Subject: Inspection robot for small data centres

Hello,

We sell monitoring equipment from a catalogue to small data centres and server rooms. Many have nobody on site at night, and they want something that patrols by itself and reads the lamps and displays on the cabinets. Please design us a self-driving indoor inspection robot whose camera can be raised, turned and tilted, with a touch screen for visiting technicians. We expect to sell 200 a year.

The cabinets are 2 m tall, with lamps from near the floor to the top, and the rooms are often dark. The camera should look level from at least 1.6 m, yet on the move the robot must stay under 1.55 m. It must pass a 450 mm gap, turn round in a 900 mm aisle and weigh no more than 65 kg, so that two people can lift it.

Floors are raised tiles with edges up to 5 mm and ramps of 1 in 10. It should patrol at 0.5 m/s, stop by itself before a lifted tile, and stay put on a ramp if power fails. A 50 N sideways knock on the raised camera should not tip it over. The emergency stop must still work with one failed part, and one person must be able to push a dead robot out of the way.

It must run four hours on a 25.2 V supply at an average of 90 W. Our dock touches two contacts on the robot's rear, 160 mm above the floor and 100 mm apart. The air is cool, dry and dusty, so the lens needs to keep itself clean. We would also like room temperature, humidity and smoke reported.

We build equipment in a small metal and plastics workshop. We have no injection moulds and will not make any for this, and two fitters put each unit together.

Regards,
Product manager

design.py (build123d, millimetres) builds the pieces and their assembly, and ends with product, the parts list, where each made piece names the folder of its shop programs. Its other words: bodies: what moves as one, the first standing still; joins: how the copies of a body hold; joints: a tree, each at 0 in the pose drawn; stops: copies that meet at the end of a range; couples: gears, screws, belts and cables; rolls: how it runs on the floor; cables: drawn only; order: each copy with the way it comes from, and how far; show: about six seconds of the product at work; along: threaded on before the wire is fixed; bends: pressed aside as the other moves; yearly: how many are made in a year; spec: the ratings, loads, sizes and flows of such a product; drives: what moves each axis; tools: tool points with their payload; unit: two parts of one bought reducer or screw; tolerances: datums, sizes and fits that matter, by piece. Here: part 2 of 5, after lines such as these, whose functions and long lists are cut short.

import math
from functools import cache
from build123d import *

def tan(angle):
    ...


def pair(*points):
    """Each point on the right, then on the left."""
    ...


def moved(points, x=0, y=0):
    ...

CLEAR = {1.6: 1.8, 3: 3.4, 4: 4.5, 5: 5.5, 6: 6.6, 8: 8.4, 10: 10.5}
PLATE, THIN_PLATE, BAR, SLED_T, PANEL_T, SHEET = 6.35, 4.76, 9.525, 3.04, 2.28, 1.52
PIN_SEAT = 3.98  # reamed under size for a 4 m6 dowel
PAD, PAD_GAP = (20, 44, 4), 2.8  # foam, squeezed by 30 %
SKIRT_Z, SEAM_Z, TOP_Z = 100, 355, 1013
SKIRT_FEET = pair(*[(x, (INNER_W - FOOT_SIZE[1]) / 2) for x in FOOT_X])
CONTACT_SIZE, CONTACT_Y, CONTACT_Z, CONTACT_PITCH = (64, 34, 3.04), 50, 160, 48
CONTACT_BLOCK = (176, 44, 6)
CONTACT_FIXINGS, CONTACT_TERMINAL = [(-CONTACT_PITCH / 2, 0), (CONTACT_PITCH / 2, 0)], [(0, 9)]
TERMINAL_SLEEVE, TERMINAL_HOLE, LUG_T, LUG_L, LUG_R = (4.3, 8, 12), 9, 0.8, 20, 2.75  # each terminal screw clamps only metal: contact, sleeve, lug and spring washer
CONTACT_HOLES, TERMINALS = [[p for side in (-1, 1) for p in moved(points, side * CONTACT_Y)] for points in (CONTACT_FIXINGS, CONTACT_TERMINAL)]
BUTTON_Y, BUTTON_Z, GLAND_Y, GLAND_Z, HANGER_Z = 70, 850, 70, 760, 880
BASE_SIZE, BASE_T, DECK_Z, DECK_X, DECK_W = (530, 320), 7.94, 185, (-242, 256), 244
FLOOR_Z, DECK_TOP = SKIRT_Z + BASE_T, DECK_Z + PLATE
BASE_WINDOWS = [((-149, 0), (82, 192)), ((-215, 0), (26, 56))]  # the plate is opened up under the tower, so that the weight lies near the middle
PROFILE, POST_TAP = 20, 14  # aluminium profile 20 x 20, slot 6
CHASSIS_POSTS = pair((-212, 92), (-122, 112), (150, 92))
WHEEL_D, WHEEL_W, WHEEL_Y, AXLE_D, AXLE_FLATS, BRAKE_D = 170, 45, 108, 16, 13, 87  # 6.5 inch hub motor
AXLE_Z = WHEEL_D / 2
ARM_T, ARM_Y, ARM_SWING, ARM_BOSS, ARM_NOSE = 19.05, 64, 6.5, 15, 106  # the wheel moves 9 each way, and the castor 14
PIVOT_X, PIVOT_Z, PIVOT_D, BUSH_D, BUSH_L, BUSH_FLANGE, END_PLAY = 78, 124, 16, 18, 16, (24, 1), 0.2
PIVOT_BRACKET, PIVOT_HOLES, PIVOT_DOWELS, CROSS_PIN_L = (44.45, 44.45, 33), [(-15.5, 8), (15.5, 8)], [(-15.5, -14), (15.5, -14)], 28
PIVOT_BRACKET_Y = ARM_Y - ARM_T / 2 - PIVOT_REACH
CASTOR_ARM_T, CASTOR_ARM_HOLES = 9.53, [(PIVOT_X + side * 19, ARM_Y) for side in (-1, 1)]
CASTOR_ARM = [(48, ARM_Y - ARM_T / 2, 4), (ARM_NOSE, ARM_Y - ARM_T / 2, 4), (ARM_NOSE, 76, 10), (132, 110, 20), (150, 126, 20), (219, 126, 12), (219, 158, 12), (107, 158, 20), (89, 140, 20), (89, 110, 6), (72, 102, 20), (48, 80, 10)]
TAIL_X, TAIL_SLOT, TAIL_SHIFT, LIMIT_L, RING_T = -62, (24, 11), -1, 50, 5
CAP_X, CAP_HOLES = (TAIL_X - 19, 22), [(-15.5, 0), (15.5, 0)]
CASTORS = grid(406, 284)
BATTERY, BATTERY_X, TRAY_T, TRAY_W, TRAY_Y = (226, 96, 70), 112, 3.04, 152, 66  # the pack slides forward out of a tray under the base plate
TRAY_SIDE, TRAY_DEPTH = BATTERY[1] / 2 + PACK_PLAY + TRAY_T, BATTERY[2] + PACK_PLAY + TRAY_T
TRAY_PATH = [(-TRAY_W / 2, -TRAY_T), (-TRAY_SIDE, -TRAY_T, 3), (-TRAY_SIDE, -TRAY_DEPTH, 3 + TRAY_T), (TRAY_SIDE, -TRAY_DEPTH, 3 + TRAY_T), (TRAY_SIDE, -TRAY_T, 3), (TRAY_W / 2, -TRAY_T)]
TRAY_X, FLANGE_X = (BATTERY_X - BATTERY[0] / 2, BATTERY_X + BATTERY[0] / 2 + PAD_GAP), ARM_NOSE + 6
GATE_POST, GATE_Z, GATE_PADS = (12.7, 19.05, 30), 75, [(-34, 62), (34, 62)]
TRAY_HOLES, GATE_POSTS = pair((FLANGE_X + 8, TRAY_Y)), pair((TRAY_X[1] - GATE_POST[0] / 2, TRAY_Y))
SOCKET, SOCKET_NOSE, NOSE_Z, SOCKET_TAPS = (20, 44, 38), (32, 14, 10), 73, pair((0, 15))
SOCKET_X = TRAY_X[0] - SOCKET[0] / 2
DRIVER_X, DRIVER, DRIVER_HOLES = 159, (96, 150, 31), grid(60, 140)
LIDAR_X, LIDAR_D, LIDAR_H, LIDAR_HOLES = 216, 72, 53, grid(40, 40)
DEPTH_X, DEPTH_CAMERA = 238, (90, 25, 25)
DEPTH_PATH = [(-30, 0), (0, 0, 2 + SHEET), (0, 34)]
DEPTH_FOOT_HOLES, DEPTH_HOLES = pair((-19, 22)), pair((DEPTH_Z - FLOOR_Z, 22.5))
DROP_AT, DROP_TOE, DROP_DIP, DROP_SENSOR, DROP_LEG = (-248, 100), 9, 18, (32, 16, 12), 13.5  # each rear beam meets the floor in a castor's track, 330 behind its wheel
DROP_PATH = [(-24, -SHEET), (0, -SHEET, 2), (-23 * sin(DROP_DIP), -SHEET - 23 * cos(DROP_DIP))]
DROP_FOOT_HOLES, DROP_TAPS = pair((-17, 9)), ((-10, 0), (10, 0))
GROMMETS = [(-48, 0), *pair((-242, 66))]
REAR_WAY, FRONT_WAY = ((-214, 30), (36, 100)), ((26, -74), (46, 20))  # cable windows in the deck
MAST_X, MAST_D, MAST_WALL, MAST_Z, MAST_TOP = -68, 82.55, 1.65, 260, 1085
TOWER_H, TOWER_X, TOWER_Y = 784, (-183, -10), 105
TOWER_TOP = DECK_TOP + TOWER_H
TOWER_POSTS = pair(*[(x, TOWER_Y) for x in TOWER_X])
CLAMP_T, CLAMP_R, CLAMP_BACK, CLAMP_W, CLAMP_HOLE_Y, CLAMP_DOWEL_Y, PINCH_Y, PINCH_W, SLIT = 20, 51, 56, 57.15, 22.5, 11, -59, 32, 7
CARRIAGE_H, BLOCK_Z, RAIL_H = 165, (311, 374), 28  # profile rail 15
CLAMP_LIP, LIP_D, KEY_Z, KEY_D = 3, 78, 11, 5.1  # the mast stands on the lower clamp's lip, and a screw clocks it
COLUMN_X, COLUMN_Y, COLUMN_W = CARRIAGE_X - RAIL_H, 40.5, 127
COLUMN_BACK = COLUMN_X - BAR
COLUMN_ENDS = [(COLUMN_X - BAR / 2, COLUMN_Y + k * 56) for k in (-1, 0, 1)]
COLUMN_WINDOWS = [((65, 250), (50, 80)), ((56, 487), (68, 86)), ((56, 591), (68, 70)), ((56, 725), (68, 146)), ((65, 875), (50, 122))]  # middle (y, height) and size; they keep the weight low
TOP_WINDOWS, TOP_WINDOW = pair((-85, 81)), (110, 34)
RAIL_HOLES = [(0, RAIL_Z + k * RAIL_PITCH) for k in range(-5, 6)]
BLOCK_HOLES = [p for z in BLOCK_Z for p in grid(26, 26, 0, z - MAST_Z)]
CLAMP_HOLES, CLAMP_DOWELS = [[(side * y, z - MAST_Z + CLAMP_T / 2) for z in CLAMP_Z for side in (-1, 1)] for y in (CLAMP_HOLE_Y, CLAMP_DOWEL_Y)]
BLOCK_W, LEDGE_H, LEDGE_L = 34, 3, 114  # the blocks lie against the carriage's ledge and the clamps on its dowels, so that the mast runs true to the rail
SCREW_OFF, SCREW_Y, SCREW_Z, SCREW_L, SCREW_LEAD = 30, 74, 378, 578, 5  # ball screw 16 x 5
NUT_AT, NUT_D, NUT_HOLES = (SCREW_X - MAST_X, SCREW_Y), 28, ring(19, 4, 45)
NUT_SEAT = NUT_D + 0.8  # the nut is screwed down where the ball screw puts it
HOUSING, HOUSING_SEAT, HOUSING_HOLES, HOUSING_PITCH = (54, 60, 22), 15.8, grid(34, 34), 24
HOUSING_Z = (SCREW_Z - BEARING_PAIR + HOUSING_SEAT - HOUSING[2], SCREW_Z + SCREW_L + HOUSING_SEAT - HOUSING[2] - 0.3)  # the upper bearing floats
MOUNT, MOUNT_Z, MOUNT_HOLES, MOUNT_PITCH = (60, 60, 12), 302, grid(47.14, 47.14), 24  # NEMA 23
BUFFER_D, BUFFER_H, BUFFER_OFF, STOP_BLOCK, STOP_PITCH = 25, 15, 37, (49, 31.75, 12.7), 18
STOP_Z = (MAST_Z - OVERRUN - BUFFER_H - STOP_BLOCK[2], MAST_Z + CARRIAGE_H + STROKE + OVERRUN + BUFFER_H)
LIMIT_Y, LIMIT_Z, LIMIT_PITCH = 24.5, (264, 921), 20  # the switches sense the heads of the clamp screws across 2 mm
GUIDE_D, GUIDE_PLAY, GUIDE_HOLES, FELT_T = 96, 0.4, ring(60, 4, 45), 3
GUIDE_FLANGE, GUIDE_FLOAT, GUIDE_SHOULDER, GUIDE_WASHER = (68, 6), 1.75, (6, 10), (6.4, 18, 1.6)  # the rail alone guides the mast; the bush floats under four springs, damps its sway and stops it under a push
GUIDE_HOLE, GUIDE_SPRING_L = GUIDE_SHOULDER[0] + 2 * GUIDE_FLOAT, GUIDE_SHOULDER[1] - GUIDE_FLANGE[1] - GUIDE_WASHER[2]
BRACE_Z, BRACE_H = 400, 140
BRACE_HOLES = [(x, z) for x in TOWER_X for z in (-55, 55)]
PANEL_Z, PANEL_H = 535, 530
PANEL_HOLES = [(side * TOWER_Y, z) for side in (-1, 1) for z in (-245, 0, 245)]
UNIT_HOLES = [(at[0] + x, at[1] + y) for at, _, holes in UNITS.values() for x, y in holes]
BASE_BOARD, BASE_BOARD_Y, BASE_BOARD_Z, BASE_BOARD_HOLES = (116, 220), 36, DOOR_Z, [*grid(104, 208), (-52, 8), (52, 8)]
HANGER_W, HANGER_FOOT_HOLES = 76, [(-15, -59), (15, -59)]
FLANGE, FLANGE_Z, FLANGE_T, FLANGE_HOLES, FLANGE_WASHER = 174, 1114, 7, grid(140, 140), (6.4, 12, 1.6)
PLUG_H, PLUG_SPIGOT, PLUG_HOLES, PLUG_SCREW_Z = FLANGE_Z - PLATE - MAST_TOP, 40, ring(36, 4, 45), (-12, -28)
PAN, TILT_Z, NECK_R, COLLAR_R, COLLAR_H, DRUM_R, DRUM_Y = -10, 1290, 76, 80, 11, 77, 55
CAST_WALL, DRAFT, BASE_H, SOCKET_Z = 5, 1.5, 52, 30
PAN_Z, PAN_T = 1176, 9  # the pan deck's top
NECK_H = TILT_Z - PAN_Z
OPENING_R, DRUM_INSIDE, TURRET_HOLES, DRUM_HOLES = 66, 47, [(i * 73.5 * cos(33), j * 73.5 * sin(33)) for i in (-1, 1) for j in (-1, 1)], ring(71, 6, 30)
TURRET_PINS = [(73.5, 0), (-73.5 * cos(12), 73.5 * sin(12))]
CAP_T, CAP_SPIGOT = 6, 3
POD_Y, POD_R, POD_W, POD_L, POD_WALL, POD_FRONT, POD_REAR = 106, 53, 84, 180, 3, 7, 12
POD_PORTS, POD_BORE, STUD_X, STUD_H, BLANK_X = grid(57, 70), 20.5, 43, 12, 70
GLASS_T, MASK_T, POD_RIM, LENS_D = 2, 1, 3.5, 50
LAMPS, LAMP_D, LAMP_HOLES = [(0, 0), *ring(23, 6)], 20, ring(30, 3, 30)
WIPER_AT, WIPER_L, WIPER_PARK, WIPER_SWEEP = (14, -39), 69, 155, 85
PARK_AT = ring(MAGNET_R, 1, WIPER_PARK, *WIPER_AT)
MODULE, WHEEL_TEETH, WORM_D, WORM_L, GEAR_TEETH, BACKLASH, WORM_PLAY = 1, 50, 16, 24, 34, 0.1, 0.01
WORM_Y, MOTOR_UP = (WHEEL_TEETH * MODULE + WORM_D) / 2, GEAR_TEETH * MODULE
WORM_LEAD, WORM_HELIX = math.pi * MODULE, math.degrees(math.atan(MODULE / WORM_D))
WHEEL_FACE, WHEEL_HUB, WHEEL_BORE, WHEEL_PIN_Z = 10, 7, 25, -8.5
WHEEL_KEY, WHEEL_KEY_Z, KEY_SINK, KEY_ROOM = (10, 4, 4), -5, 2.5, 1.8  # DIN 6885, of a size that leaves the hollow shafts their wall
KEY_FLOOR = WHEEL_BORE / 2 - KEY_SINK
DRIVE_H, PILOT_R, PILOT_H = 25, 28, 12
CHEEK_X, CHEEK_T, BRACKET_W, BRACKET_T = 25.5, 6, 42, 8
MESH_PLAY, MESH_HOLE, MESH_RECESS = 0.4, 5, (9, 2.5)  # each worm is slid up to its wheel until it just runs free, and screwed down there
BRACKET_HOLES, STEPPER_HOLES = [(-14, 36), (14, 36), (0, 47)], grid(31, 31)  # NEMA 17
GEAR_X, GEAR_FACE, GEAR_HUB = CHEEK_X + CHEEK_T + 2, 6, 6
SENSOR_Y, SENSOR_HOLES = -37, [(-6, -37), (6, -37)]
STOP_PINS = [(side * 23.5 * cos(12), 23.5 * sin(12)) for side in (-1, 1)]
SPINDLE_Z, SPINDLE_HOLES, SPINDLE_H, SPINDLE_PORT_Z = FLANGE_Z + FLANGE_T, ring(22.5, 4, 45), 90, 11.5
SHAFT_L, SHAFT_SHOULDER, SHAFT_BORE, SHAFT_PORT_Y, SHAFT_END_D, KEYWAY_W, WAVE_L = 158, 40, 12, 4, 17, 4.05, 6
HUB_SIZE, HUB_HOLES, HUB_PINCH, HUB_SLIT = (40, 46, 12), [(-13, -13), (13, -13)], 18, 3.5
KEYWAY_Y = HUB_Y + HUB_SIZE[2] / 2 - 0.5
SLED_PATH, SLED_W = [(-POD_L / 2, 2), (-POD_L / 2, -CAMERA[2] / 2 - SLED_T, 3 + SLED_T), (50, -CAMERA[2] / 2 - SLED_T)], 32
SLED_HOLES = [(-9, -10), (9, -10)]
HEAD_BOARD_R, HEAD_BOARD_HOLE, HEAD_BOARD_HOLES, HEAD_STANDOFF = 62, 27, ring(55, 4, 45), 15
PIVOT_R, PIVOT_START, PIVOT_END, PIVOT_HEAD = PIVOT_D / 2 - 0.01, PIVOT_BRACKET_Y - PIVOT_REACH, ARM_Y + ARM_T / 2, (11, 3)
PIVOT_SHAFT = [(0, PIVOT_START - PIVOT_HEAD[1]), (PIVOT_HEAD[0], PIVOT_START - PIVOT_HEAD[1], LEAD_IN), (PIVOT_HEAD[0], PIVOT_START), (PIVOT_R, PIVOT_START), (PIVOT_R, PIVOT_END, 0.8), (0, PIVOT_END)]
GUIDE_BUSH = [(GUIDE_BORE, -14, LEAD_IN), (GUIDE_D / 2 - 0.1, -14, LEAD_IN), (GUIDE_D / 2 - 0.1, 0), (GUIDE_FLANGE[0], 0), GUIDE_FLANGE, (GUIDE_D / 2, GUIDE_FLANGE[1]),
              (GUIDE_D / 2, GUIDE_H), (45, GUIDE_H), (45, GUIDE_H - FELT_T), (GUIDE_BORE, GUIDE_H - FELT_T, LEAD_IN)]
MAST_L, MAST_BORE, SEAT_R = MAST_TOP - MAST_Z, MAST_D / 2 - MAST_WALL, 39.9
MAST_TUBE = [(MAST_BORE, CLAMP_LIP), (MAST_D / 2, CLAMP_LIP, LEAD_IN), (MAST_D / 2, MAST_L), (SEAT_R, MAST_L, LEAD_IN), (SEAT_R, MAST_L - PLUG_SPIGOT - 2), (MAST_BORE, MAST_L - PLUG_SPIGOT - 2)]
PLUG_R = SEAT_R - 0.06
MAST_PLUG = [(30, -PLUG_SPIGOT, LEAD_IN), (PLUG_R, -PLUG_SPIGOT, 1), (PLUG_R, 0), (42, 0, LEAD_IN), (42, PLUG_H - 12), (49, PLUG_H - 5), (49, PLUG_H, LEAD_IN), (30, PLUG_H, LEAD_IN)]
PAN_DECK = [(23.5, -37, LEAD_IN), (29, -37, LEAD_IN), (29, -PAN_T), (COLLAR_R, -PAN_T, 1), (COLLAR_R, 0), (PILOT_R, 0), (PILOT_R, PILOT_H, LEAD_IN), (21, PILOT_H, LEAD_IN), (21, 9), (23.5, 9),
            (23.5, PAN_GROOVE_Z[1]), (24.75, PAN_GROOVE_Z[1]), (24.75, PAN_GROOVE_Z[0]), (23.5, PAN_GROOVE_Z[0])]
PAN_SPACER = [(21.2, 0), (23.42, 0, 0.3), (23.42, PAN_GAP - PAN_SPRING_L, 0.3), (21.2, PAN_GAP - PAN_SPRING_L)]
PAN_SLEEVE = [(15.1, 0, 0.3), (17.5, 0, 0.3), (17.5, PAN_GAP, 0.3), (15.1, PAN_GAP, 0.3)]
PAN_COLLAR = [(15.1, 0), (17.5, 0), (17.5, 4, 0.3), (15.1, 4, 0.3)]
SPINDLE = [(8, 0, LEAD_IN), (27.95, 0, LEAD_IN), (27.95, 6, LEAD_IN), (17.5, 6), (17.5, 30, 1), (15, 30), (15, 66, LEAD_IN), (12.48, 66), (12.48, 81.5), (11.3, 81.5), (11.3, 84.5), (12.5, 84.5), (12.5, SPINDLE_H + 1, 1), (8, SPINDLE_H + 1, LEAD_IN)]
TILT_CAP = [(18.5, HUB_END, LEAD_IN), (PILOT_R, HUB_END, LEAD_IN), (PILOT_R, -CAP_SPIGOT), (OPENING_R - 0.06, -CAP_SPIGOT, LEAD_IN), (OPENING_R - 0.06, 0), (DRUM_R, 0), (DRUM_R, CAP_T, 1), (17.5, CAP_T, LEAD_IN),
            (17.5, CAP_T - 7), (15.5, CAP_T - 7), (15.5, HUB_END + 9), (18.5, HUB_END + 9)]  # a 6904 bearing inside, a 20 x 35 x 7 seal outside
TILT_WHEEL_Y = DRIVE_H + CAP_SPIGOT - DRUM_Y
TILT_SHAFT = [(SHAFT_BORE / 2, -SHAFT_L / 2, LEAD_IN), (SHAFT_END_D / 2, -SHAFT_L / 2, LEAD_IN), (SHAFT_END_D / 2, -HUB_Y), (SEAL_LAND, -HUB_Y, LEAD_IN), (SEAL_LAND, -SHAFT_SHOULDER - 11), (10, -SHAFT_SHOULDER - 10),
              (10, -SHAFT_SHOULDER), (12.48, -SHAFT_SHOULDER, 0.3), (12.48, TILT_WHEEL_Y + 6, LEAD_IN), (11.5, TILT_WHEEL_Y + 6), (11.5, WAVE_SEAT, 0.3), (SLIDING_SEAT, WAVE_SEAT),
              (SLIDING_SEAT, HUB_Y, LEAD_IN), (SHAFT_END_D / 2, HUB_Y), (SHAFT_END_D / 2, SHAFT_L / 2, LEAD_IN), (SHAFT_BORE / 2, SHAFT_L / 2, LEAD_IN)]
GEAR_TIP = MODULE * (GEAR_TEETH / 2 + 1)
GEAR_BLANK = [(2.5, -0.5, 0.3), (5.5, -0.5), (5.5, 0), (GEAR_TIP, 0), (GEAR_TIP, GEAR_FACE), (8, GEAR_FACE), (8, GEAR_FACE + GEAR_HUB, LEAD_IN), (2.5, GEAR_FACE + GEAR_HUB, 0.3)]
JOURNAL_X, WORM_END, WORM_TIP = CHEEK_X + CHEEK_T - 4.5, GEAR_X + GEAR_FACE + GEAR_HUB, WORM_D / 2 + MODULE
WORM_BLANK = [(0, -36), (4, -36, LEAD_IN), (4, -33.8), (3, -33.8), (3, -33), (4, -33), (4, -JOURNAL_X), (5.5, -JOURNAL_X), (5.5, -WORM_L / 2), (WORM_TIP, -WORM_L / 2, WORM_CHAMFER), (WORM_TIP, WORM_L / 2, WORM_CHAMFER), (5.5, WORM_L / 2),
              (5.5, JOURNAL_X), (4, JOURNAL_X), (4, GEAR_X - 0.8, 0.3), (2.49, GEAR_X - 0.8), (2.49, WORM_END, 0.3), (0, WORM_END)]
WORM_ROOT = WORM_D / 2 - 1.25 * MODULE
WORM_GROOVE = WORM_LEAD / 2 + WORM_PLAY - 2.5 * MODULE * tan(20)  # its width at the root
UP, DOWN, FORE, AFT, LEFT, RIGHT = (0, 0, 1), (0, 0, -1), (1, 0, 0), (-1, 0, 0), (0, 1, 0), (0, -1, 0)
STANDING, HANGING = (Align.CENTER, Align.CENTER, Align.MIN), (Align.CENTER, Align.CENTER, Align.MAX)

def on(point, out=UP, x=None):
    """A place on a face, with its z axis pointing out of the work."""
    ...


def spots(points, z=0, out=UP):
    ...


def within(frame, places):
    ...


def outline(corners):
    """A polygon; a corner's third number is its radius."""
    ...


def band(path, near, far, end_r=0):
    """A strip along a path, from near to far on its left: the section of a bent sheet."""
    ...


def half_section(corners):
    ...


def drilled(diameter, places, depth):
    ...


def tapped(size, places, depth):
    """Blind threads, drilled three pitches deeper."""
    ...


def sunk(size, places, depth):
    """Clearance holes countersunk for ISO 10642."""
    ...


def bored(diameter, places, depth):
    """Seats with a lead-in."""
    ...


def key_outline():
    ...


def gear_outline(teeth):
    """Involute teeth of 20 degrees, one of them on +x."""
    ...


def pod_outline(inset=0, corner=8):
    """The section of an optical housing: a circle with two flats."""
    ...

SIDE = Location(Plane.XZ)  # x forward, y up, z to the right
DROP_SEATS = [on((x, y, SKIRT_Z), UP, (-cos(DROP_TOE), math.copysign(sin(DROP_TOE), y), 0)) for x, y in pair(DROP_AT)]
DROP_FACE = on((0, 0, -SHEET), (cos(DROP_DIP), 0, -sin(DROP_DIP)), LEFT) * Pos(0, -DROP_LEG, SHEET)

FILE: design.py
@cache
def make_contact_block():
    with BuildPart() as block:
        with BuildSketch():
            RectangleRounded(*CONTACT_BLOCK[:2], 6)
        extrude(amount=CONTACT_BLOCK[2])
        drilled(CLEAR[4], spots(CONTACT_HOLES, CONTACT_BLOCK[2]), CONTACT_BLOCK[2])
        drilled(TERMINAL_HOLE, spots(TERMINALS, CONTACT_BLOCK[2]), CONTACT_BLOCK[2])
    return block.part


@cache
def make_charging_contact():
    with BuildPart() as contact:
        with BuildSketch():
            RectangleRounded(*CONTACT_SIZE[:2], 4)
        extrude(amount=CONTACT_SIZE[2])
        sunk(4, spots(CONTACT_FIXINGS + CONTACT_TERMINAL, CONTACT_SIZE[2]), 4)
    return contact.part


# ---------------------------------------------------------------- chassis
PIVOT_SCREWS, PIVOT_PEGS = [pair(*moved(points, PIVOT_X, PIVOT_BRACKET_Y)) for points in (PIVOT_HOLES, PIVOT_DOWELS)]
DROP_SCREWS = [tuple((seat * Pos(*hole)).position)[:2] for seat in DROP_SEATS for hole in DROP_FOOT_HOLES]
BASE_TAPS = {4: moved(DRIVER_HOLES, DRIVER_X) + moved(DEPTH_FOOT_HOLES, DEPTH_X) + DROP_SCREWS, 5: TRAY_HOLES, 6: PIVOT_SCREWS, 8: pair((TAIL_X, ARM_Y))}
BASE_CLEARS = {4: moved(SOCKET_TAPS, SOCKET_X), 5: GATE_POSTS + SKIRT_FEET, 6: CHASSIS_POSTS}  # the cemented feet have room to stray
TOWER_FEET = [(6, TOWER_POSTS), (5, COLUMN_ENDS)]


@cache
def make_base_plate():
    x, y, well, way = BASE_SIZE[0] / 2, BASE_SIZE[1] / 2, WHEEL_D / 2 + 8, ARM_Y - ARM_T / 2 - 1.2
    side = [(25 - x, 52, 6), (-x, 52, 6), (-x, y, 6), (-182, y, 5), (-182, 126, 8), (-142, 126, 8), (-142, y, 5),
            (-well, y, 3), (-well, ARM_Y + 14, 8), (TAIL_X + 12, ARM_Y + 14, 6), (TAIL_X + 12, way, 8), (ARM_NOSE + 5, way, 4), (ARM_NOSE + 5, 75, 8), (136, 106, 8), (226, 106, 8), (226, y, 3), (x, y, 6)]
    with BuildPart() as plate:
        with BuildSketch():
            add(outline([*[(u, -v, r) for u, v, r in side], *side[::-1]]))
            for at, size in BASE_WINDOWS:
                with Locations(at):
                    RectangleRounded(*size, 8, mode=Mode.SUBTRACT)
        extrude(amount=BASE_T)
        drilled(CLEAR[10], spots(CASTORS[:2], BASE_T), BASE_T)
        drilled(4, spots(PIVOT_PEGS, BASE_T), BASE_T)
        for size, points in BASE_CLEARS.items():
            drilled(CLEAR[size], spots(points, BASE_T), BASE_T)
        for size, points in BASE_TAPS.items():
            drilled(size, spots(points, BASE_T), BASE_T)
        drilled(13, spots(GROMMETS, BASE_T), BASE_T)
    return plate.part


@cache
def make_deck():
    with BuildPart() as deck:
        with BuildSketch():
            with Locations((sum(DECK_X) / 2, 0)):
                RectangleRounded(DECK_X[1] - DECK_X[0], DECK_W, 10)
            for at, size in (REAR_WAY, FRONT_WAY, ((LIDAR_X, 0), (18, 18)), ((112, 0), (90, 110)), ((MAST_X + 8, 0), (130, 80))):
                with Locations(at):
                    RectangleRounded(*size, 8, mode=Mode.SUBTRACT)
        extrude(amount=PLATE)
        for size, points in (*TOWER_FEET, (3, moved(LIDAR_HOLES, LIDAR_X))):
            drilled(CLEAR[size], spots(points, PLATE), PLATE)
        sunk(6, spots(CHASSIS_POSTS, PLATE), PLATE)
    return deck.part


def post_section():
    slot = [(3.1, 11), (3.1, 8.4), (5.8, 8.4, 0.4), (5.8, 7.2), (3, 4.4, 0.4)]
    with BuildSketch() as shape:
        RectangleRounded(PROFILE, PROFILE, 1.5)
        with PolarLocations(0, 4):
            add(outline([*slot, *[(-x, *rest) for x, *rest in slot[::-1]]]), mode=Mode.SUBTRACT)
        Circle(2.5, mode=Mode.SUBTRACT)
    return shape.sketch


def post_ends(length):
    return [on((0, 0, length)), on((0, 0, 0), DOWN)]


def post(length):
    with BuildPart() as profile:
        extrude(post_section(), length)
        drilled(6, post_ends(length), POST_TAP)
    return profile.part


@cache
def make_chassis_post():
    return post(DECK_Z - FLOOR_Z)


@cache
def make_tower_post():
    return post(TOWER_H)


ARM_MOUTH, ARM_PIVOT, ARM_BELLY = 0.5 - AXLE_FLATS / 2, (PIVOT_X, PIVOT_Z - AXLE_Z), SKIRT_Z + CASTOR_ARM_T - AXLE_Z
ARM_CAP_HOLES = [on((x, ARM_MOUTH, z), RIGHT) for x, z in CAP_HOLES]
ARM_BELLY_HOLES, ARM_PIN = [on((x, ARM_BELLY, 0), RIGHT) for x, _ in CASTOR_ARM_HOLES], on((PIVOT_X, ARM_PIVOT[1] + ARM_BOSS, 0), LEFT)


@cache
def make_swing_arm():
    """x forward and y up from the axle."""
    top, side, flat = ARM_PIVOT[1] + ARM_BOSS, AXLE_D / 2 + 0.1, AXLE_FLATS / 2
    corners = [(-26, ARM_MOUTH, 2), (-side, ARM_MOUTH), (-side, flat, 3.4), (side, flat, 3.4), (side, ARM_MOUTH), (26, ARM_MOUTH, 5), (42, ARM_BELLY, 7),
               (ARM_NOSE, ARM_BELLY, 2), (ARM_NOSE, top, 10), (40, top, 20), (-26, 16, 8)]
    with BuildPart() as arm:
        extrude(outline(corners), ARM_T / 2, both=True)
        bored(PIVOT_D, [on((*ARM_PIVOT, ARM_T / 2)), on((*ARM_PIVOT, -ARM_T / 2), DOWN)], ARM_T / 2)
        drilled(PIN_SEAT, [ARM_PIN], 2 * ARM_BOSS)
        tapped(6, ARM_CAP_HOLES, 15)
        tapped(8, ARM_BELLY_HOLES, 18)
    return arm.part


@cache
def make_castor_arm():
    """The right one is the left one turned over."""
    with BuildPart() as arm:
        extrude(outline(CASTOR_ARM), CASTOR_ARM_T)
        drilled(CLEAR[8], spots(CASTOR_ARM_HOLES, CASTOR_ARM_T), CASTOR_ARM_T)
        drilled(CLEAR[10], spots(CASTORS[-1:], CASTOR_ARM_T), CASTOR_ARM_T)
    return arm.part


@cache
def make_axle_cap():
    """A hardened and tempered strap, which its screws draw onto the axle's flat with 10 N m; its tail runs between the stop rings."""
    with BuildPart() as cap:
        with BuildSketch():
            with Locations((sum(CAP_X) / 2, 0)):
                RectangleRounded(CAP_X[1] - CAP_X[0], ARM_T, 3)
            with Locations((TAIL_X + TAIL_SHIFT, 0)):
                SlotOverall(*TAIL_SLOT, mode=Mode.SUBTRACT)
        extrude(amount=PLATE)
        drilled(CLEAR[6], spots(CAP_HOLES, PLATE), PLATE)
    return cap.part


PIVOT_EYES = [on((0, side * PIVOT_BRACKET[1] / 2, PIVOT_Z - FLOOR_Z), (0, side, 0)) for side in (-1, 1)]


@cache
def make_pivot_bracket():
    """y outward."""
    with BuildPart() as bracket:
        Box(*PIVOT_BRACKET, align=STANDING)
        bored(BUSH_D, PIVOT_EYES, PIVOT_BRACKET[1] / 2)
        drilled(CLEAR[6], spots(PIVOT_HOLES, 0, DOWN), PIVOT_BRACKET[2])
        drilled(PIN_SEAT, spots(PIVOT_DOWELS, 0, DOWN), 8)
    return bracket.part


PIVOT_PIN = on((PIVOT_R, 0, ARM_Y), FORE)


@cache
def make_pivot_shaft():
    """z outward from the robot's middle; its head and its arm lie on the flanges of the two bushes."""
    with BuildPart() as shaft:
        revolve(half_section(PIVOT_SHAFT), Axis.Z)
        drilled(PIN_SEAT, [PIVOT_PIN], PIVOT_D)
    return shaft.part


@cache
def make_stop_ring():
    with BuildPart() as washer:
        Cylinder(10, RING_T, align=STANDING)
        Cylinder(4.8, RING_T, align=STANDING, mode=Mode.SUBTRACT)
    return washer.part


@cache
def make_battery_tray():
    """x to the left and y up from the base plate's underside, z forward; the flanges end short of the swing arms."""
    with BuildPart() as tray:
        extrude(Pos(0, 0, TRAY_X[0]) * band(TRAY_PATH, 0, TRAY_T), TRAY_X[1] - TRAY_X[0], dir=UP)
        with Locations((0, 0, FLANGE_X)):
            Box(TRAY_W, 32, 2 * FLANGE_X, align=HANGING, mode=Mode.SUBTRACT)
        drilled(CLEAR[5], [on((y, 0, x), LEFT) for x, y in TRAY_HOLES + GATE_POSTS], TRAY_T)
    return tray.part


GATE_TAP = on((GATE_POST[0] / 2, 0, GATE_Z + TRAY_T - SKIRT_Z), FORE)
GATE_HOLES = [(side * TRAY_Y, GATE_Z) for side in (-1, 1)]


@cache
def make_gate_post():
    with BuildPart() as block:
        Box(*GATE_POST, align=HANGING)
        tapped(5, spots([(0, 0)]), 10)
        drilled(5, [GATE_TAP], GATE_POST[0])
    return block.part


@cache
def make_battery_gate():
    """x to the left and y up from the floor; it shields the pack and presses it into its socket."""
    half = [(TRAY_SIDE, SKIRT_Z - TRAY_DEPTH, 6), (TRAY_SIDE, GATE_Z - 8, 4), (TRAY_W / 2, GATE_Z - 8, 4), (TRAY_W / 2, SKIRT_Z - 4, 4)]
    with BuildPart() as gate:
        extrude(outline([*half, *[(-x, y, r) for x, y, r in half[::-1]]]), THIN_PLATE)
        drilled(CLEAR[5] + 0.5, spots(GATE_HOLES, THIN_PLATE), THIN_PLATE)
    return gate.part


@cache
def make_drop_bracket():
    with BuildPart() as bracket:
        extrude(band(DROP_PATH, 0, SHEET), DROP_SENSOR[0] / 2, both=True)
        drilled(CLEAR[4], [on((x, 0, y), LEFT) for x, y in DROP_FOOT_HOLES], SHEET)
        drilled(CLEAR[3], within(SIDE.inverse() * DROP_FACE, spots(DROP_TAPS)), SHEET)
    return bracket.part


@cache
def make_foam_pad():
    with BuildPart() as pad:
        Box(*PAD, align=STANDING)
    return pad.part


@cache
def make_depth_bracket():
    with BuildPart() as bracket:
        extrude(band(DEPTH_PATH, 0, SHEET), 35, both=True)
        drilled(CLEAR[4], [on((x, SHEET, y), LEFT) for x, y in DEPTH_FOOT_HOLES], SHEET)
        drilled(CLEAR[3], [on((0, z, y), FORE) for z, y in DEPTH_HOLES], SHEET)
    return bracket.part


# ---------------------------------------------------------------- tower and lift
HOUSING_SCREWS = [(SCREW_Y + side * HOUSING_PITCH / 2, z + HOUSING[2] / 2) for z in HOUSING_Z for side in (-1, 1)]
MOUNT_SCREWS = [(SCREW_Y + side * MOUNT_PITCH / 2, MOUNT_Z + MOUNT[2] / 2) for side in (-1, 1)]
STOP_SCREWS = [(side * STOP_PITCH / 2, z + STOP_BLOCK[2] / 2) for z in STOP_Z for side in (-1, 1)]
LIMIT_SCREWS = [(LIMIT_Y, z + side * LIMIT_PITCH / 2) for z in LIMIT_Z for side in (-1, 1)]
BOARD_STUDS = [(BASE_BOARD_Y - u, BASE_BOARD_Z + v) for u, v in BASE_BOARD_HOLES]
COLUMN_TAPS = {3: LIMIT_SCREWS + BOARD_STUDS, 4: RAIL_HOLES, 5: moved(HANGER_FOOT_HOLES, 0, HANGER_Z)}
COLUMN_CLEARS = {5: MOUNT_SCREWS + STOP_SCREWS, 6: HOUSING_SCREWS}
COLUMN_END_HOLES = [on((y, z, -BAR / 2), out) for z, out in ((DECK_TOP, RIGHT), (TOWER_TOP, LEFT)) for _, y in COLUMN_ENDS]


@cache
def make_lift_column():
    """x to the left and y up, as it stands; the rail lies on z = 0."""
    with BuildPart() as column:
        with BuildSketch():
            with Locations((COLUMN_Y, DECK_TOP + TOWER_H / 2)):
                Rectangle(COLUMN_W, TOWER_H)
            for at, size in COLUMN_WINDOWS:
                with Locations(at):
                    RectangleRounded(*size, 12, mode=Mode.SUBTRACT)
        extrude(amount=-BAR)
        for size, points in COLUMN_TAPS.items():
            drilled(size, spots(points), BAR)
        for size, points in COLUMN_CLEARS.items():
            drilled(CLEAR[size], spots(points), BAR)
        tapped(5, COLUMN_END_HOLES, 11.5)
    return column.part


@cache
def make_top_plate():
    rear, front, y = TOWER_X[0] - PROFILE / 2, TOWER_X[1] + PROFILE / 2, TOWER_Y + PROFILE / 2
    notch, inner = COLUMN_BACK - 4, TOWER_Y - 11
    with BuildPart() as plate:
        with BuildSketch():
            add(outline([(rear, -y, 3), (front, -y, 3), (front, y, 3), (rear, y, 3), (rear, inner, 3), (notch, inner, 4), (notch, -inner, 4), (rear, -inner, 3)]))
            with Locations(*TOP_WINDOWS):
                RectangleRounded(*TOP_WINDOW, 12, mode=Mode.SUBTRACT)
        extrude(amount=PLATE)
        drilled(GUIDE_D + 2 * GUIDE_FLOAT - 0.5, spots([(MAST_X, 0)], PLATE), PLATE)  # the bush meets this before it meets its screws
        drilled(5, spots(moved(GUIDE_HOLES, MAST_X), PLATE), PLATE)
        for size, points in TOWER_FEET:
            drilled(CLEAR[size], spots(points, PLATE), PLATE)
    return plate.part


@cache
def make_tower_brace():
    with BuildPart() as brace:
        with BuildSketch():
            with Locations((sum(TOWER_X) / 2, 0)):
                RectangleRounded(TOWER_X[1] - TOWER_X[0] + PROFILE, BRACE_H, 5)
                Circle(40, mode=Mode.SUBTRACT)
        extrude(amount=PANEL_T)
        drilled(CLEAR[4], spots(BRACE_HOLES, PANEL_T), PANEL_T)
    return brace.part


@cache
def make_equipment_panel():
    with BuildPart() as panel:
        with BuildSketch():
            RectangleRounded(2 * TOWER_Y + PROFILE, PANEL_H, 5)
        extrude(amount=PANEL_T)
        drilled(CLEAR[4], spots(PANEL_HOLES + UNIT_HOLES, PANEL_T), PANEL_T)
    return panel.part


def back_holes(pitch, height):
    """Two holes in the face of a block that lies on the column."""
    return [on((-SCREW_OFF, side * pitch / 2, height / 2), AFT) for side in (-1, 1)]


@cache
def make_screw_housing():
    with BuildPart() as housing:
        with Locations((HOUSING[0] / 2 - SCREW_OFF, 0)):
            Box(*HOUSING, align=STANDING)
        bored(28, spots([(0, 0)], HOUSING[2]), HOUSING_SEAT)
        drilled(24, spots([(0, 0)], HOUSING[2]), HOUSING[2])
        tapped(4, spots(HOUSING_HOLES, HOUSING[2]), 7)
        tapped(6, back_holes(HOUSING_PITCH, HOUSING[2]), 12)
    return housing.part


@cache
def make_bearing_retainer():
    with BuildPart() as retainer:
        with BuildSketch():
            RectangleRounded(46, 46, 5)
            Circle(12, mode=Mode.SUBTRACT)
        extrude(amount=PANEL_T)
        drilled(CLEAR[4], spots(HOUSING_HOLES, PANEL_T), PANEL_T)
    return retainer.part


@cache
def make_motor_mount():
    with BuildPart() as mount:
        Box(*MOUNT, align=STANDING)
        bored(38.2, spots([(0, 0)], 0, DOWN), MOUNT[2])
        drilled(4, spots(MOUNT_HOLES, MOUNT[2]), MOUNT[2])
        tapped(5, back_holes(MOUNT_PITCH, MOUNT[2]), 8.5)
    return mount.part


STOP_HOLES = [on((0, side * STOP_PITCH / 2, 0), AFT) for side in (-1, 1)]


@cache
def make_stop_block():
    with BuildPart() as block:
        Box(*STOP_BLOCK, align=(Align.MIN, Align.CENTER, Align.CENTER))
        tapped(5, STOP_HOLES, 12)
        drilled(6, spots([(BUFFER_OFF, 0)], STOP_BLOCK[2] / 2), STOP_BLOCK[2])
    return block.part


@cache
def make_carriage_plate():
    with BuildPart() as plate:
        Box(CLAMP_W, CARRIAGE_H, BAR, align=(Align.CENTER, Align.MIN, Align.MIN))
        with Locations((-BLOCK_W / 2, CARRIAGE_H / 2)):
            Box((CLAMP_W - BLOCK_W) / 2, LEDGE_L, LEDGE_H, align=(Align.MAX, Align.CENTER, Align.MAX))
        drilled(CLEAR[4], spots(BLOCK_HOLES, BAR), BAR)
        drilled(CLEAR[5], spots(CLAMP_HOLES, BAR), BAR)
        drilled(PIN_SEAT, spots(CLAMP_DOWELS, BAR), BAR)
    return plate.part


CLAMP_BACK_HOLES, CLAMP_BACK_DOWELS = [[on((-CLAMP_BACK, side * y, CLAMP_T / 2), AFT) for side in (-1, 1)] for y in (CLAMP_HOLE_Y, CLAMP_DOWEL_Y)]
CLAMP_PINCH = on((PINCH_W / 2, PINCH_Y, CLAMP_T / 2), FORE)
CLAMP_KEY, MAST_KEY = on((CLAMP_R, 0, KEY_Z), FORE), on((MAST_D / 2, 0, KEY_Z), FORE)


def mast_clamp(arm):
    with BuildPart() as clamp:
        with BuildSketch() as plan:
            Circle(CLAMP_R)
            Rectangle(CLAMP_BACK, CLAMP_W, align=(Align.MAX, Align.CENTER))
            with Locations((0, PINCH_Y + 10)):
                RectangleRounded(PINCH_W, 38, 3)
            if arm:
                with Locations(NUT_AT):
                    Circle(25)
                with Locations((NUT_AT[0] / 2, NUT_AT[1] / 2)):
                    Rectangle(math.hypot(*NUT_AT), 15, math.degrees(math.atan2(NUT_AT[1], NUT_AT[0])), align=(Align.CENTER, Align.MAX))
                Polygon((0, 0), NUT_AT, (-CLAMP_BACK, NUT_AT[1] - 20), (-CLAMP_BACK, 0), align=None)
            fillet([v for v in plan.vertices() if abs(math.hypot(v.X, v.Y) - CLAMP_R) < 0.01 and v.X < 30 and (v.Y < 0 or v.X > -40 or not arm)], 7)
            if arm:
                fillet([v for v in plan.vertices() if abs(math.dist((v.X, v.Y), NUT_AT) - 25) < 0.01 and v.Y < NUT_AT[1] - 1], 7)
        extrude(amount=CLAMP_T)
        bored(MAST_D + 0.05, spots([(0, 0)], CLAMP_T), CLAMP_T if arm else CLAMP_T - CLAMP_LIP)
        drilled(LIP_D, spots([(0, 0)], CLAMP_T), CLAMP_T)
        with Locations((0, PINCH_Y)):
            Box(SLIT, 44, CLAMP_T, align=STANDING, mode=Mode.SUBTRACT)
        drilled(CLEAR[6], [CLAMP_PINCH], PINCH_W / 2)
        drilled(6, [CLAMP_PINCH], PINCH_W)
        tapped(5, CLAMP_BACK_HOLES, 12)
        drilled(4, CLAMP_BACK_DOWELS, 8)
        if arm:
            bored(NUT_SEAT, spots([NUT_AT], CLAMP_T), CLAMP_T)
            drilled(5, spots(moved(NUT_HOLES, *NUT_AT), CLAMP_T), CLAMP_T)
        else:
            drilled(5, [CLAMP_KEY], 12)
    return clamp.part


@cache
def make_mast_clamp():
    return mast_clamp(False)


@cache
def make_nut_clamp():
    return mast_clamp(True)


def mast_holes(radius, top=0):
    return [on((-radius, 0, top + z), AFT) for z in PLUG_SCREW_Z]


@cache
def make_mast():
    with BuildPart() as mast:
        revolve(half_section(MAST_TUBE), Axis.Z)
        drilled(CLEAR[5], mast_holes(MAST_D / 2, MAST_L), 6)
        drilled(KEY_D, [MAST_KEY], 6)
    return mast.part


@cache
def make_guide_bush():
    with BuildPart() as bush:
        revolve(half_section(GUIDE_BUSH), Axis.Z)
        drilled(GUIDE_HOLE, spots(GUIDE_HOLES, GUIDE_FLANGE[1]), GUIDE_FLANGE[1])
    return bush.part


@cache
def make_mast_wiper():
    with BuildPart() as felt:
        Cylinder(45, FELT_T, align=STANDING)
        Cylinder(MAST_D / 2, FELT_T, align=STANDING, mode=Mode.SUBTRACT)
    return felt.part


@cache
def make_mast_plug():
    with BuildPart() as plug:
        revolve(half_section(MAST_PLUG), Axis.Z)
        tapped(5, spots(PLUG_HOLES, PLUG_H), 13)
        drilled(5, mast_holes(PLUG_R), 10)
    return plug.part


@cache
def make_mast_plate():
    with BuildPart() as plate:
        with BuildSketch():
            RectangleRounded(FLANGE, FLANGE, 8)
            Circle(28, mode=Mode.SUBTRACT)
        extrude(amount=PLATE)
        drilled(6, spots(FLANGE_HOLES, PLATE), PLATE)
        sunk(5, spots(PLUG_HOLES, PLATE), PLATE)
    return plate.part


# ---------------------------------------------------------------- head
BASE_SOCKET = on((1.5 - NECK_R, 0, SOCKET_Z), AFT)


def head_base_casting(stock=0):
    """As cast, parted at its underside, with stock on the faces that are cut."""
    top = BASE_H + stock
    lean = (top - FLANGE_T) * tan(DRAFT)
    rim = NECK_R - 0.6 - stock * tan(DRAFT)
    cup = [(0, 1), (rim + lean + 4, 1), (rim + lean + 4, FLANGE_T - 0.5), (rim + lean, FLANGE_T + 3.5, 6), (rim, top), (rim - CAST_WALL + 1 + 2 * stock * tan(DRAFT), top),
           (rim - CAST_WALL + 1 + 2 * stock * tan(DRAFT) - lean, FLANGE_T, 4), (35, FLANGE_T), (33 - stock, FLANGE_T + 2 + stock), (0, FLANGE_T + 2 + stock)]
    with BuildPart() as base:
        with BuildSketch(Plane.XY.offset(-stock)):
            RectangleRounded(FLANGE + 2 * stock * tan(DRAFT), FLANGE + 2 * stock * tan(DRAFT), 8 + stock * tan(DRAFT))
        extrude(amount=FLANGE_T + stock, taper=DRAFT)
        revolve(Plane.XZ * outline(cup), Axis.Z)
    return base.part


@cache
def make_head_base():
    with BuildPart() as base:
        add(head_base_casting())
        drilled(56, spots([(0, 0)], FLANGE_T + 2), 2)
        sunk(5, spots(SPINDLE_HOLES, 0, DOWN), FLANGE_T)
        drilled(CLEAR[6], spots(FLANGE_HOLES, FLANGE_T), FLANGE_T)
        drilled(27, [BASE_SOCKET * Pos(0, 0, 4)], 4)
        drilled(20, [BASE_SOCKET], 10)  # GX20 socket, M20 x 1
    return base.part

def turret_skin(half_width, foot):
    """The drum on its neck, from foot below the tilt axis."""
    collar = COLLAR_H - NECK_H
    with BuildPart() as skin:
        revolve(Plane.XZ * outline([(0, -foot), (COLLAR_R, -foot), (COLLAR_R, collar - 3, 3), (NECK_R, collar + 1, 3), (NECK_R, 0), (0, 0)]), Axis.Z)
        Box(4 * DRUM_R, 2 * half_width, 4 * foot, mode=Mode.INTERSECT)
        Cylinder(DRUM_R, 2 * half_width, rotation=(90, 0, 0))
    return skin.part


def turret_room(opening_r, reach, foot):
    """What the sand core forms."""
    collar = COLLAR_H - NECK_H
    with BuildPart() as room:
        revolve(Plane.XZ * outline([(0, -foot), (OPENING_R + 1, -foot), (OPENING_R + 1, collar + 1), (NECK_R - CAST_WALL, collar + 9), (NECK_R - CAST_WALL, 0), (0, 0)]), Axis.Z)
        Box(4 * DRUM_R, 2 * DRUM_INSIDE, 4 * foot, mode=Mode.INTERSECT)
        revolve(outline([(0, -DRUM_INSIDE), (DRUM_R - CAST_WALL, -DRUM_INSIDE, 2.5), (DRUM_R - CAST_WALL, DRUM_INSIDE, 2.5), (0, DRUM_INSIDE)]), Axis.Y)
        Cylinder(opening_r, 2 * reach, rotation=(90, 0, 0))
    return room.part


DRUM_SCREWS = [on((x, side * DRUM_Y, z), (0, side, 0)) for side in (-1, 1) for x, z in DRUM_HOLES]


@cache
def make_turret():
    with BuildPart() as turret:
        add(turret_skin(DRUM_Y, NECK_H))
        add(turret_room(OPENING_R, DRUM_Y + 1, NECK_H + 1), mode=Mode.SUBTRACT)
        tapped(3, DRUM_SCREWS, 7)
        tapped(4, spots(TURRET_HOLES, -NECK_H, DOWN), 9)
        drilled(4, spots(TURRET_PINS, -NECK_H, DOWN), 7)
    return turret.part


DECK_BRACKET_HOLES = within(Rot(0, 0, -90), spots(BRACKET_HOLES, -PAN_T, DOWN))
DECK_SCREWS = {3: within(Rot(0, 0, -90), spots(SENSOR_HOLES, -PAN_T, DOWN)), 4: spots(TURRET_HOLES, -PAN_T, DOWN)}


@cache
def make_pan_deck():
    with BuildPart() as deck:
        revolve(half_section(PAN_DECK), Axis.Z)
        for size, places in DECK_SCREWS.items():
            sunk(size, places, PAN_T)
        drilled(MESH_HOLE, DECK_BRACKET_HOLES, PAN_T)
        drilled(PIN_SEAT, spots(TURRET_PINS), PAN_T)
    return deck.part


SPINDLE_PORT, SPINDLE_FLAT_Z = on((-17.5, 0, SPINDLE_PORT_Z), AFT), PAN_Z + DRIVE_H + WHEEL_PIN_Z - SPINDLE_Z
SPINDLE_KEY = on((0, -KEY_FLOOR, PAN_Z + DRIVE_H + WHEEL_KEY_Z - SPINDLE_Z), RIGHT, UP)


@cache
def make_pan_spindle():
    with BuildPart() as spindle:
        revolve(half_section(SPINDLE), Axis.Z)
        drilled(5, spots(SPINDLE_HOLES, 6), 6)
        drilled(9, [SPINDLE_PORT], 15)
        extrude(SPINDLE_KEY * key_outline(), WHEEL_KEY[2], mode=Mode.SUBTRACT)
        with Locations((WHEEL_BORE / 2 - 1, 0, SPINDLE_FLAT_Z)):
            Box(2, 20, 7, align=(Align.MIN, Align.CENTER, Align.CENTER), mode=Mode.SUBTRACT)
    return spindle.part


@cache
def make_pan_spacer():
    with BuildPart() as spacer:
        revolve(half_section(PAN_SPACER), Axis.Z)
    return spacer.part


@cache
def make_pan_sleeve():
    with BuildPart() as sleeve:
        revolve(half_section(PAN_SLEEVE), Axis.Z)
    return sleeve.part


@cache
def make_pan_collar():
    with BuildPart() as collar:
        revolve(half_section(PAN_COLLAR), Axis.Z)
    return collar.part


CAP_DRIVE_FRAME = Location(Plane((0, 0, -CAP_SPIGOT - DRIVE_H), x_dir=RIGHT, z_dir=DOWN))
CAP_BRACKET_HOLES, CAP_SENSOR_HOLES = [within(CAP_DRIVE_FRAME, spots(points, -DRIVE_H - CAP_SPIGOT - CAP_T, DOWN)) for points in (BRACKET_HOLES, SENSOR_HOLES)]
CAP_STOP_PINS = within(CAP_DRIVE_FRAME, spots(STOP_PINS, PILOT_H - DRIVE_H))


@cache
def make_drive_cap():
    with BuildPart() as cap:
        revolve(half_section(TILT_CAP), Axis.Z)
        sunk(3, spots(DRUM_HOLES, CAP_T) + CAP_SENSOR_HOLES, CAP_T + CAP_SPIGOT)
        drilled(MESH_HOLE, CAP_BRACKET_HOLES, CAP_T + CAP_SPIGOT)
        drilled(MESH_RECESS[0], CAP_BRACKET_HOLES, MESH_RECESS[1])
        drilled(PIN_SEAT, CAP_STOP_PINS, 10)
    return cap.part


@cache
def make_board_cap():
    with BuildPart() as cap:
        revolve(half_section(TILT_CAP), Axis.Z)
        sunk(3, spots(DRUM_HOLES, CAP_T), CAP_T)
        drilled(3, spots(HEAD_BOARD_HOLES, CAP_T), CAP_T + CAP_SPIGOT)
    return cap.part


SHAFT_PORT, SHAFT_FLAT_Z = on((0, -11.5, SHAFT_PORT_Y), RIGHT), TILT_WHEEL_Y + WHEEL_PIN_Z
SHAFT_KEY = on((KEY_FLOOR, 0, TILT_WHEEL_Y + WHEEL_KEY_Z), FORE, UP)


@cache
def make_tilt_shaft():
    with BuildPart() as shaft:
        revolve(half_section(TILT_SHAFT), Axis.Z)
        drilled(SHAFT_BORE - 1, [SHAFT_PORT], 11.5)
        extrude(SHAFT_KEY * key_outline(), WHEEL_KEY[2], mode=Mode.SUBTRACT)
        with Locations((0, WHEEL_BORE / 2 - 1, SHAFT_FLAT_Z)):
            Box(20, 2, 7, align=(Align.CENTER, Align.MIN, Align.CENTER), mode=Mode.SUBTRACT)
        with BuildSketch(Plane.YZ):
            for side in (-1, 1):
                SlotCenterPoint((0, side * SHAFT_L / 2), (0, side * KEYWAY_Y), KEYWAY_W)
        extrude(amount=SHAFT_END_D, mode=Mode.SUBTRACT)
    return shaft.part


WHEEL_SET, WHEEL_PIN = on((0, 17.5, WHEEL_PIN_Z), LEFT), on((0, -17.5, WHEEL_PIN_Z), RIGHT)


@cache
def make_worm_wheel():
    twist = math.degrees(WHEEL_FACE * tan(WORM_HELIX) / (WHEEL_TEETH * MODULE / 2))
    start = gear_outline(WHEEL_TEETH).face().moved(Location((0, 0, -WHEEL_FACE / 2), (0, 0, -twist / 2)))
    with BuildPart() as wheel:
        add(Solid.extrude_linear_with_rotation(start, (0, 0, 0), (0, 0, WHEEL_FACE), twist))
        with Locations((0, 0, -WHEEL_FACE / 2)):
            Cylinder(17.5, WHEEL_HUB, align=HANGING)
        chamfer(wheel.edges().group_by(Axis.Z)[0], 0.3)
        bored(WHEEL_BORE, [on((0, 0, WHEEL_FACE / 2)), on((0, 0, -WHEEL_FACE / 2 - WHEEL_HUB), DOWN)], WHEEL_FACE)
        Box(WHEEL_BORE / 2 + KEY_ROOM, WHEEL_KEY[1], 3 * WHEEL_FACE, align=(Align.MIN, Align.CENTER, Align.CENTER), mode=Mode.SUBTRACT)
        drilled(4, [WHEEL_SET], 7)
        drilled(PIN_SEAT, [WHEEL_PIN], 7)
    return wheel.part


@cache
def make_worm():
    """Single start, right hand; a thread's crest lies on -y at z = 0."""
    flank = (WORM_TIP + 0.2 - WORM_ROOT) * tan(20)
    groove = Plane.XZ * outline([(WORM_ROOT, -WORM_GROOVE / 2), (WORM_TIP + 0.2, -WORM_GROOVE / 2 - flank), (WORM_TIP + 0.2, WORM_GROOVE / 2 + flank), (WORM_ROOT, WORM_GROOVE / 2)])
    turn = sweep(groove, Helix(WORM_LEAD, WORM_LEAD, WORM_D / 2), is_frenet=True)
    with BuildPart() as worm:
        revolve(half_section(WORM_BLANK), Axis.Z)
        for k in range(-5, 5):
            add(Location((0, 0, k * WORM_LEAD), (0, 0, 90)) * turn, mode=Mode.SUBTRACT)
        with Locations((0, 2, WORM_END)):
            Box(6, 2, GEAR_HUB + 1, align=(Align.CENTER, Align.MIN, Align.MAX), mode=Mode.SUBTRACT)
    return worm.part


GEAR_SET = on((0, 8, GEAR_FACE + GEAR_HUB / 2), LEFT)


@cache
def make_spur_gear():
    with BuildPart() as gear:
        revolve(half_section(GEAR_BLANK), Axis.Z)
        with BuildSketch() as gaps:
            Circle(GEAR_TIP + 1)
            add(gear_outline(GEAR_TEETH), mode=Mode.SUBTRACT)
        extrude(amount=GEAR_FACE, mode=Mode.SUBTRACT)
        drilled(3, [GEAR_SET], 8)
    return gear.part


BRACKET_OUT, WORM_SEAT_D = CHEEK_X + CHEEK_T, 18.98  # 19 N7
WORM_SEATS = [on((side * BRACKET_OUT, WORM_Y, 0), (side, 0, 0)) for side in (-1, 1)]
STEPPER_SEAT = on((BRACKET_OUT, WORM_Y, MOTOR_UP), FORE)


@cache
def make_worm_bracket():
    floor, top = BRACKET_T - DRIVE_H, MOTOR_UP + 21
    corners = [(-BRACKET_OUT, -DRIVE_H), (BRACKET_OUT, -DRIVE_H), (BRACKET_OUT, top), (CHEEK_X, top), (CHEEK_X, floor, 6.5), (-CHEEK_X, floor, 6.5), (-CHEEK_X, 12.5), (-BRACKET_OUT, 12.5)]
    with BuildPart() as bracket:
        extrude(Plane.XZ.offset(-WORM_Y) * outline(corners), BRACKET_W / 2, both=True)
        drilled(2 * (PILOT_R + MESH_PLAY), [on((0, 0, -DRIVE_H), DOWN)], 15)
        drilled(4, spots(BRACKET_HOLES, -DRIVE_H, DOWN), BRACKET_T)
        bored(WORM_SEAT_D, WORM_SEATS, CHEEK_T)
        drilled(22.1, [STEPPER_SEAT], CHEEK_T)
        drilled(CLEAR[3], within(STEPPER_SEAT, spots(STEPPER_HOLES)), CHEEK_T)
    return bracket.part


def pod_section():
    with BuildSketch() as room:
        add(pod_outline(POD_WALL, 5))
        with Locations(*POD_PORTS):
            Circle(3.6, mode=Mode.SUBTRACT)
        with Locations(*[Location((1.07 * x, 1.07 * y), math.degrees(math.atan2(y, x))) for x, y in POD_PORTS]):
            Rectangle(2 * 0.07 * math.hypot(*POD_PORTS[0]), 7.2, mode=Mode.SUBTRACT)
    with BuildSketch() as shape:
        add(pod_outline())
        add(room.sketch, mode=Mode.SUBTRACT)
        with Locations(*POD_PORTS):
            Circle(1.25, mode=Mode.SUBTRACT)
    return shape.sketch


POD_ENDS = spots(POD_PORTS, POD_L / 2) + spots(POD_PORTS, -POD_L / 2, DOWN)
POD_STUDS = [on(point, out) for z in (-STUD_X, STUD_X) for point, out in (((0, POD_R, z), LEFT), ((-POD_W / 2, 0, z), AFT))]
POD_BLANKS = [on(way * POD_R + (0, 0, z), tuple(way), UP) for way in [Vector(port).normalized() for port in POD_PORTS if port[1] > 0] for z in (-BLANK_X, BLANK_X)]  # screws close the holes for a sun shield, on the upper ribs
POD_HUB = on((POD_W / 2, 0, 0), FORE, DOWN)


@cache
def make_housing_tube():
    """z along the lens, y up, the drum on the +x side."""
    with BuildPart() as tube:
        extrude(pod_section(), POD_L / 2, both=True)
        drilled(3, POD_ENDS, 10)
        drilled(3, POD_STUDS, POD_WALL + 1)
        tapped(3, POD_BLANKS, 6)
        drilled(POD_BORE, [POD_HUB], POD_WALL)
        drilled(CLEAR[4], within(POD_HUB, spots(HUB_HOLES)), POD_WALL)
    return tube.part


HUB_SCREW, HUB_PIN = on((-HUB_SIZE[0] / 2, HUB_PINCH, 0), AFT), on((0, -20, 0), RIGHT)


@cache
def make_housing_hub():
    with BuildPart() as hub:
        with BuildSketch():
            with Locations((0, HUB_SIZE[1] / 2 - 20)):
                RectangleRounded(*HUB_SIZE[:2], 2)
        extrude(amount=HUB_SIZE[2] / 2, both=True)
        bored(SHAFT_END_D, spots([(0, 0)], HUB_SIZE[2] / 2), HUB_SIZE[2])
        drilled(PIN_SEAT, [HUB_PIN], 20)
        Box(HUB_SLIT, HUB_SIZE[1], HUB_SIZE[2], align=(Align.CENTER, Align.MIN, Align.CENTER), mode=Mode.SUBTRACT)
        drilled(4, spots(HUB_HOLES, HUB_SIZE[2] / 2), HUB_SIZE[2])
        drilled(CLEAR[5], [HUB_SCREW], HUB_SIZE[0] / 2)
        drilled(5, [HUB_SCREW], HUB_SIZE[0])
    return hub.part


RECESS_Z = POD_FRONT - GLASS_T - MASK_T
WIPER_HOLES = moved([(-4.5, 0), (4.5, 0)], *WIPER_AT)


def front_cap():
    with BuildPart() as cap:
        extrude(pod_outline(), POD_FRONT)
        chamfer(cap.edges().group_by(Axis.Z)[-1], 1)
        extrude(Pos(0, 0, RECESS_Z) * pod_outline(POD_RIM, 12), POD_FRONT, mode=Mode.SUBTRACT)
        sunk(3, spots(POD_PORTS, RECESS_Z), RECESS_Z)
    return cap.part


@cache
def make_camera_front():
    with BuildPart() as cap:
        add(front_cap())
        drilled(LENS_D, spots([(0, 0)], RECESS_Z), RECESS_Z)
        drilled(4.2, spots([WIPER_AT], RECESS_Z), RECESS_Z)
        drilled(CLEAR[1.6], spots(WIPER_HOLES, RECESS_Z), RECESS_Z)
        drilled(3.4, spots(WIPER_HOLES, RECESS_Z), 1.8)
        drilled(4, spots(PARK_AT, RECESS_Z), RECESS_Z)
    return cap.part


@cache
def make_lamp_front():
    with BuildPart() as cap:
        add(front_cap())
        drilled(LAMP_D + 0.5, spots(LAMPS, RECESS_Z), RECESS_Z)
        drilled(3, spots(LAMP_HOLES, RECESS_Z), RECESS_Z)
    return cap.part


REAR_POCKET_DEPTH = POD_REAR - 4


def rear_pocket():
    """A cross between the screws, round a pad for the camera sled."""
    with BuildSketch() as pocket:
        RectangleRounded(44, 88, 7)
        RectangleRounded(72, 52, 7)
        with Locations((0, SLED_HOLES[0][1] - 2)):
            RectangleRounded(SLED_W, 22, 9, mode=Mode.SUBTRACT)
    return pocket.sketch


@cache
def make_housing_rear():
    with BuildPart() as cap:
        extrude(pod_outline(), POD_REAR)
        fillet(cap.edges().group_by(Axis.Z)[-1], 6)
        extrude(rear_pocket(), REAR_POCKET_DEPTH, mode=Mode.SUBTRACT)
        drilled(CLEAR[3], spots(POD_PORTS, POD_REAR), POD_REAR)
        drilled(6.5, spots(POD_PORTS, POD_REAR), 4)
        tapped(3, spots(SLED_HOLES, 0, DOWN), 7.5)
    return cap.part


def pane(thickness, hole=0, holes=(), wiper=False):
    """Notched, so that the front cap comes off with its window on."""
    with BuildPart() as sheet:
        with BuildSketch():
            add(pod_outline(POD_RIM + 0.3, 11.7))
            for x, y in POD_PORTS:
                SlotCenterPoint((1.2 * x, 1.2 * y), (x, y), 7.4, mode=Mode.SUBTRACT)
            if wiper:
                with Locations(WIPER_AT):
                    SlotOverall(13, 4, mode=Mode.SUBTRACT)
        extrude(amount=thickness)
        if holes:
            drilled(hole, spots(holes, thickness), thickness)
    return sheet.part
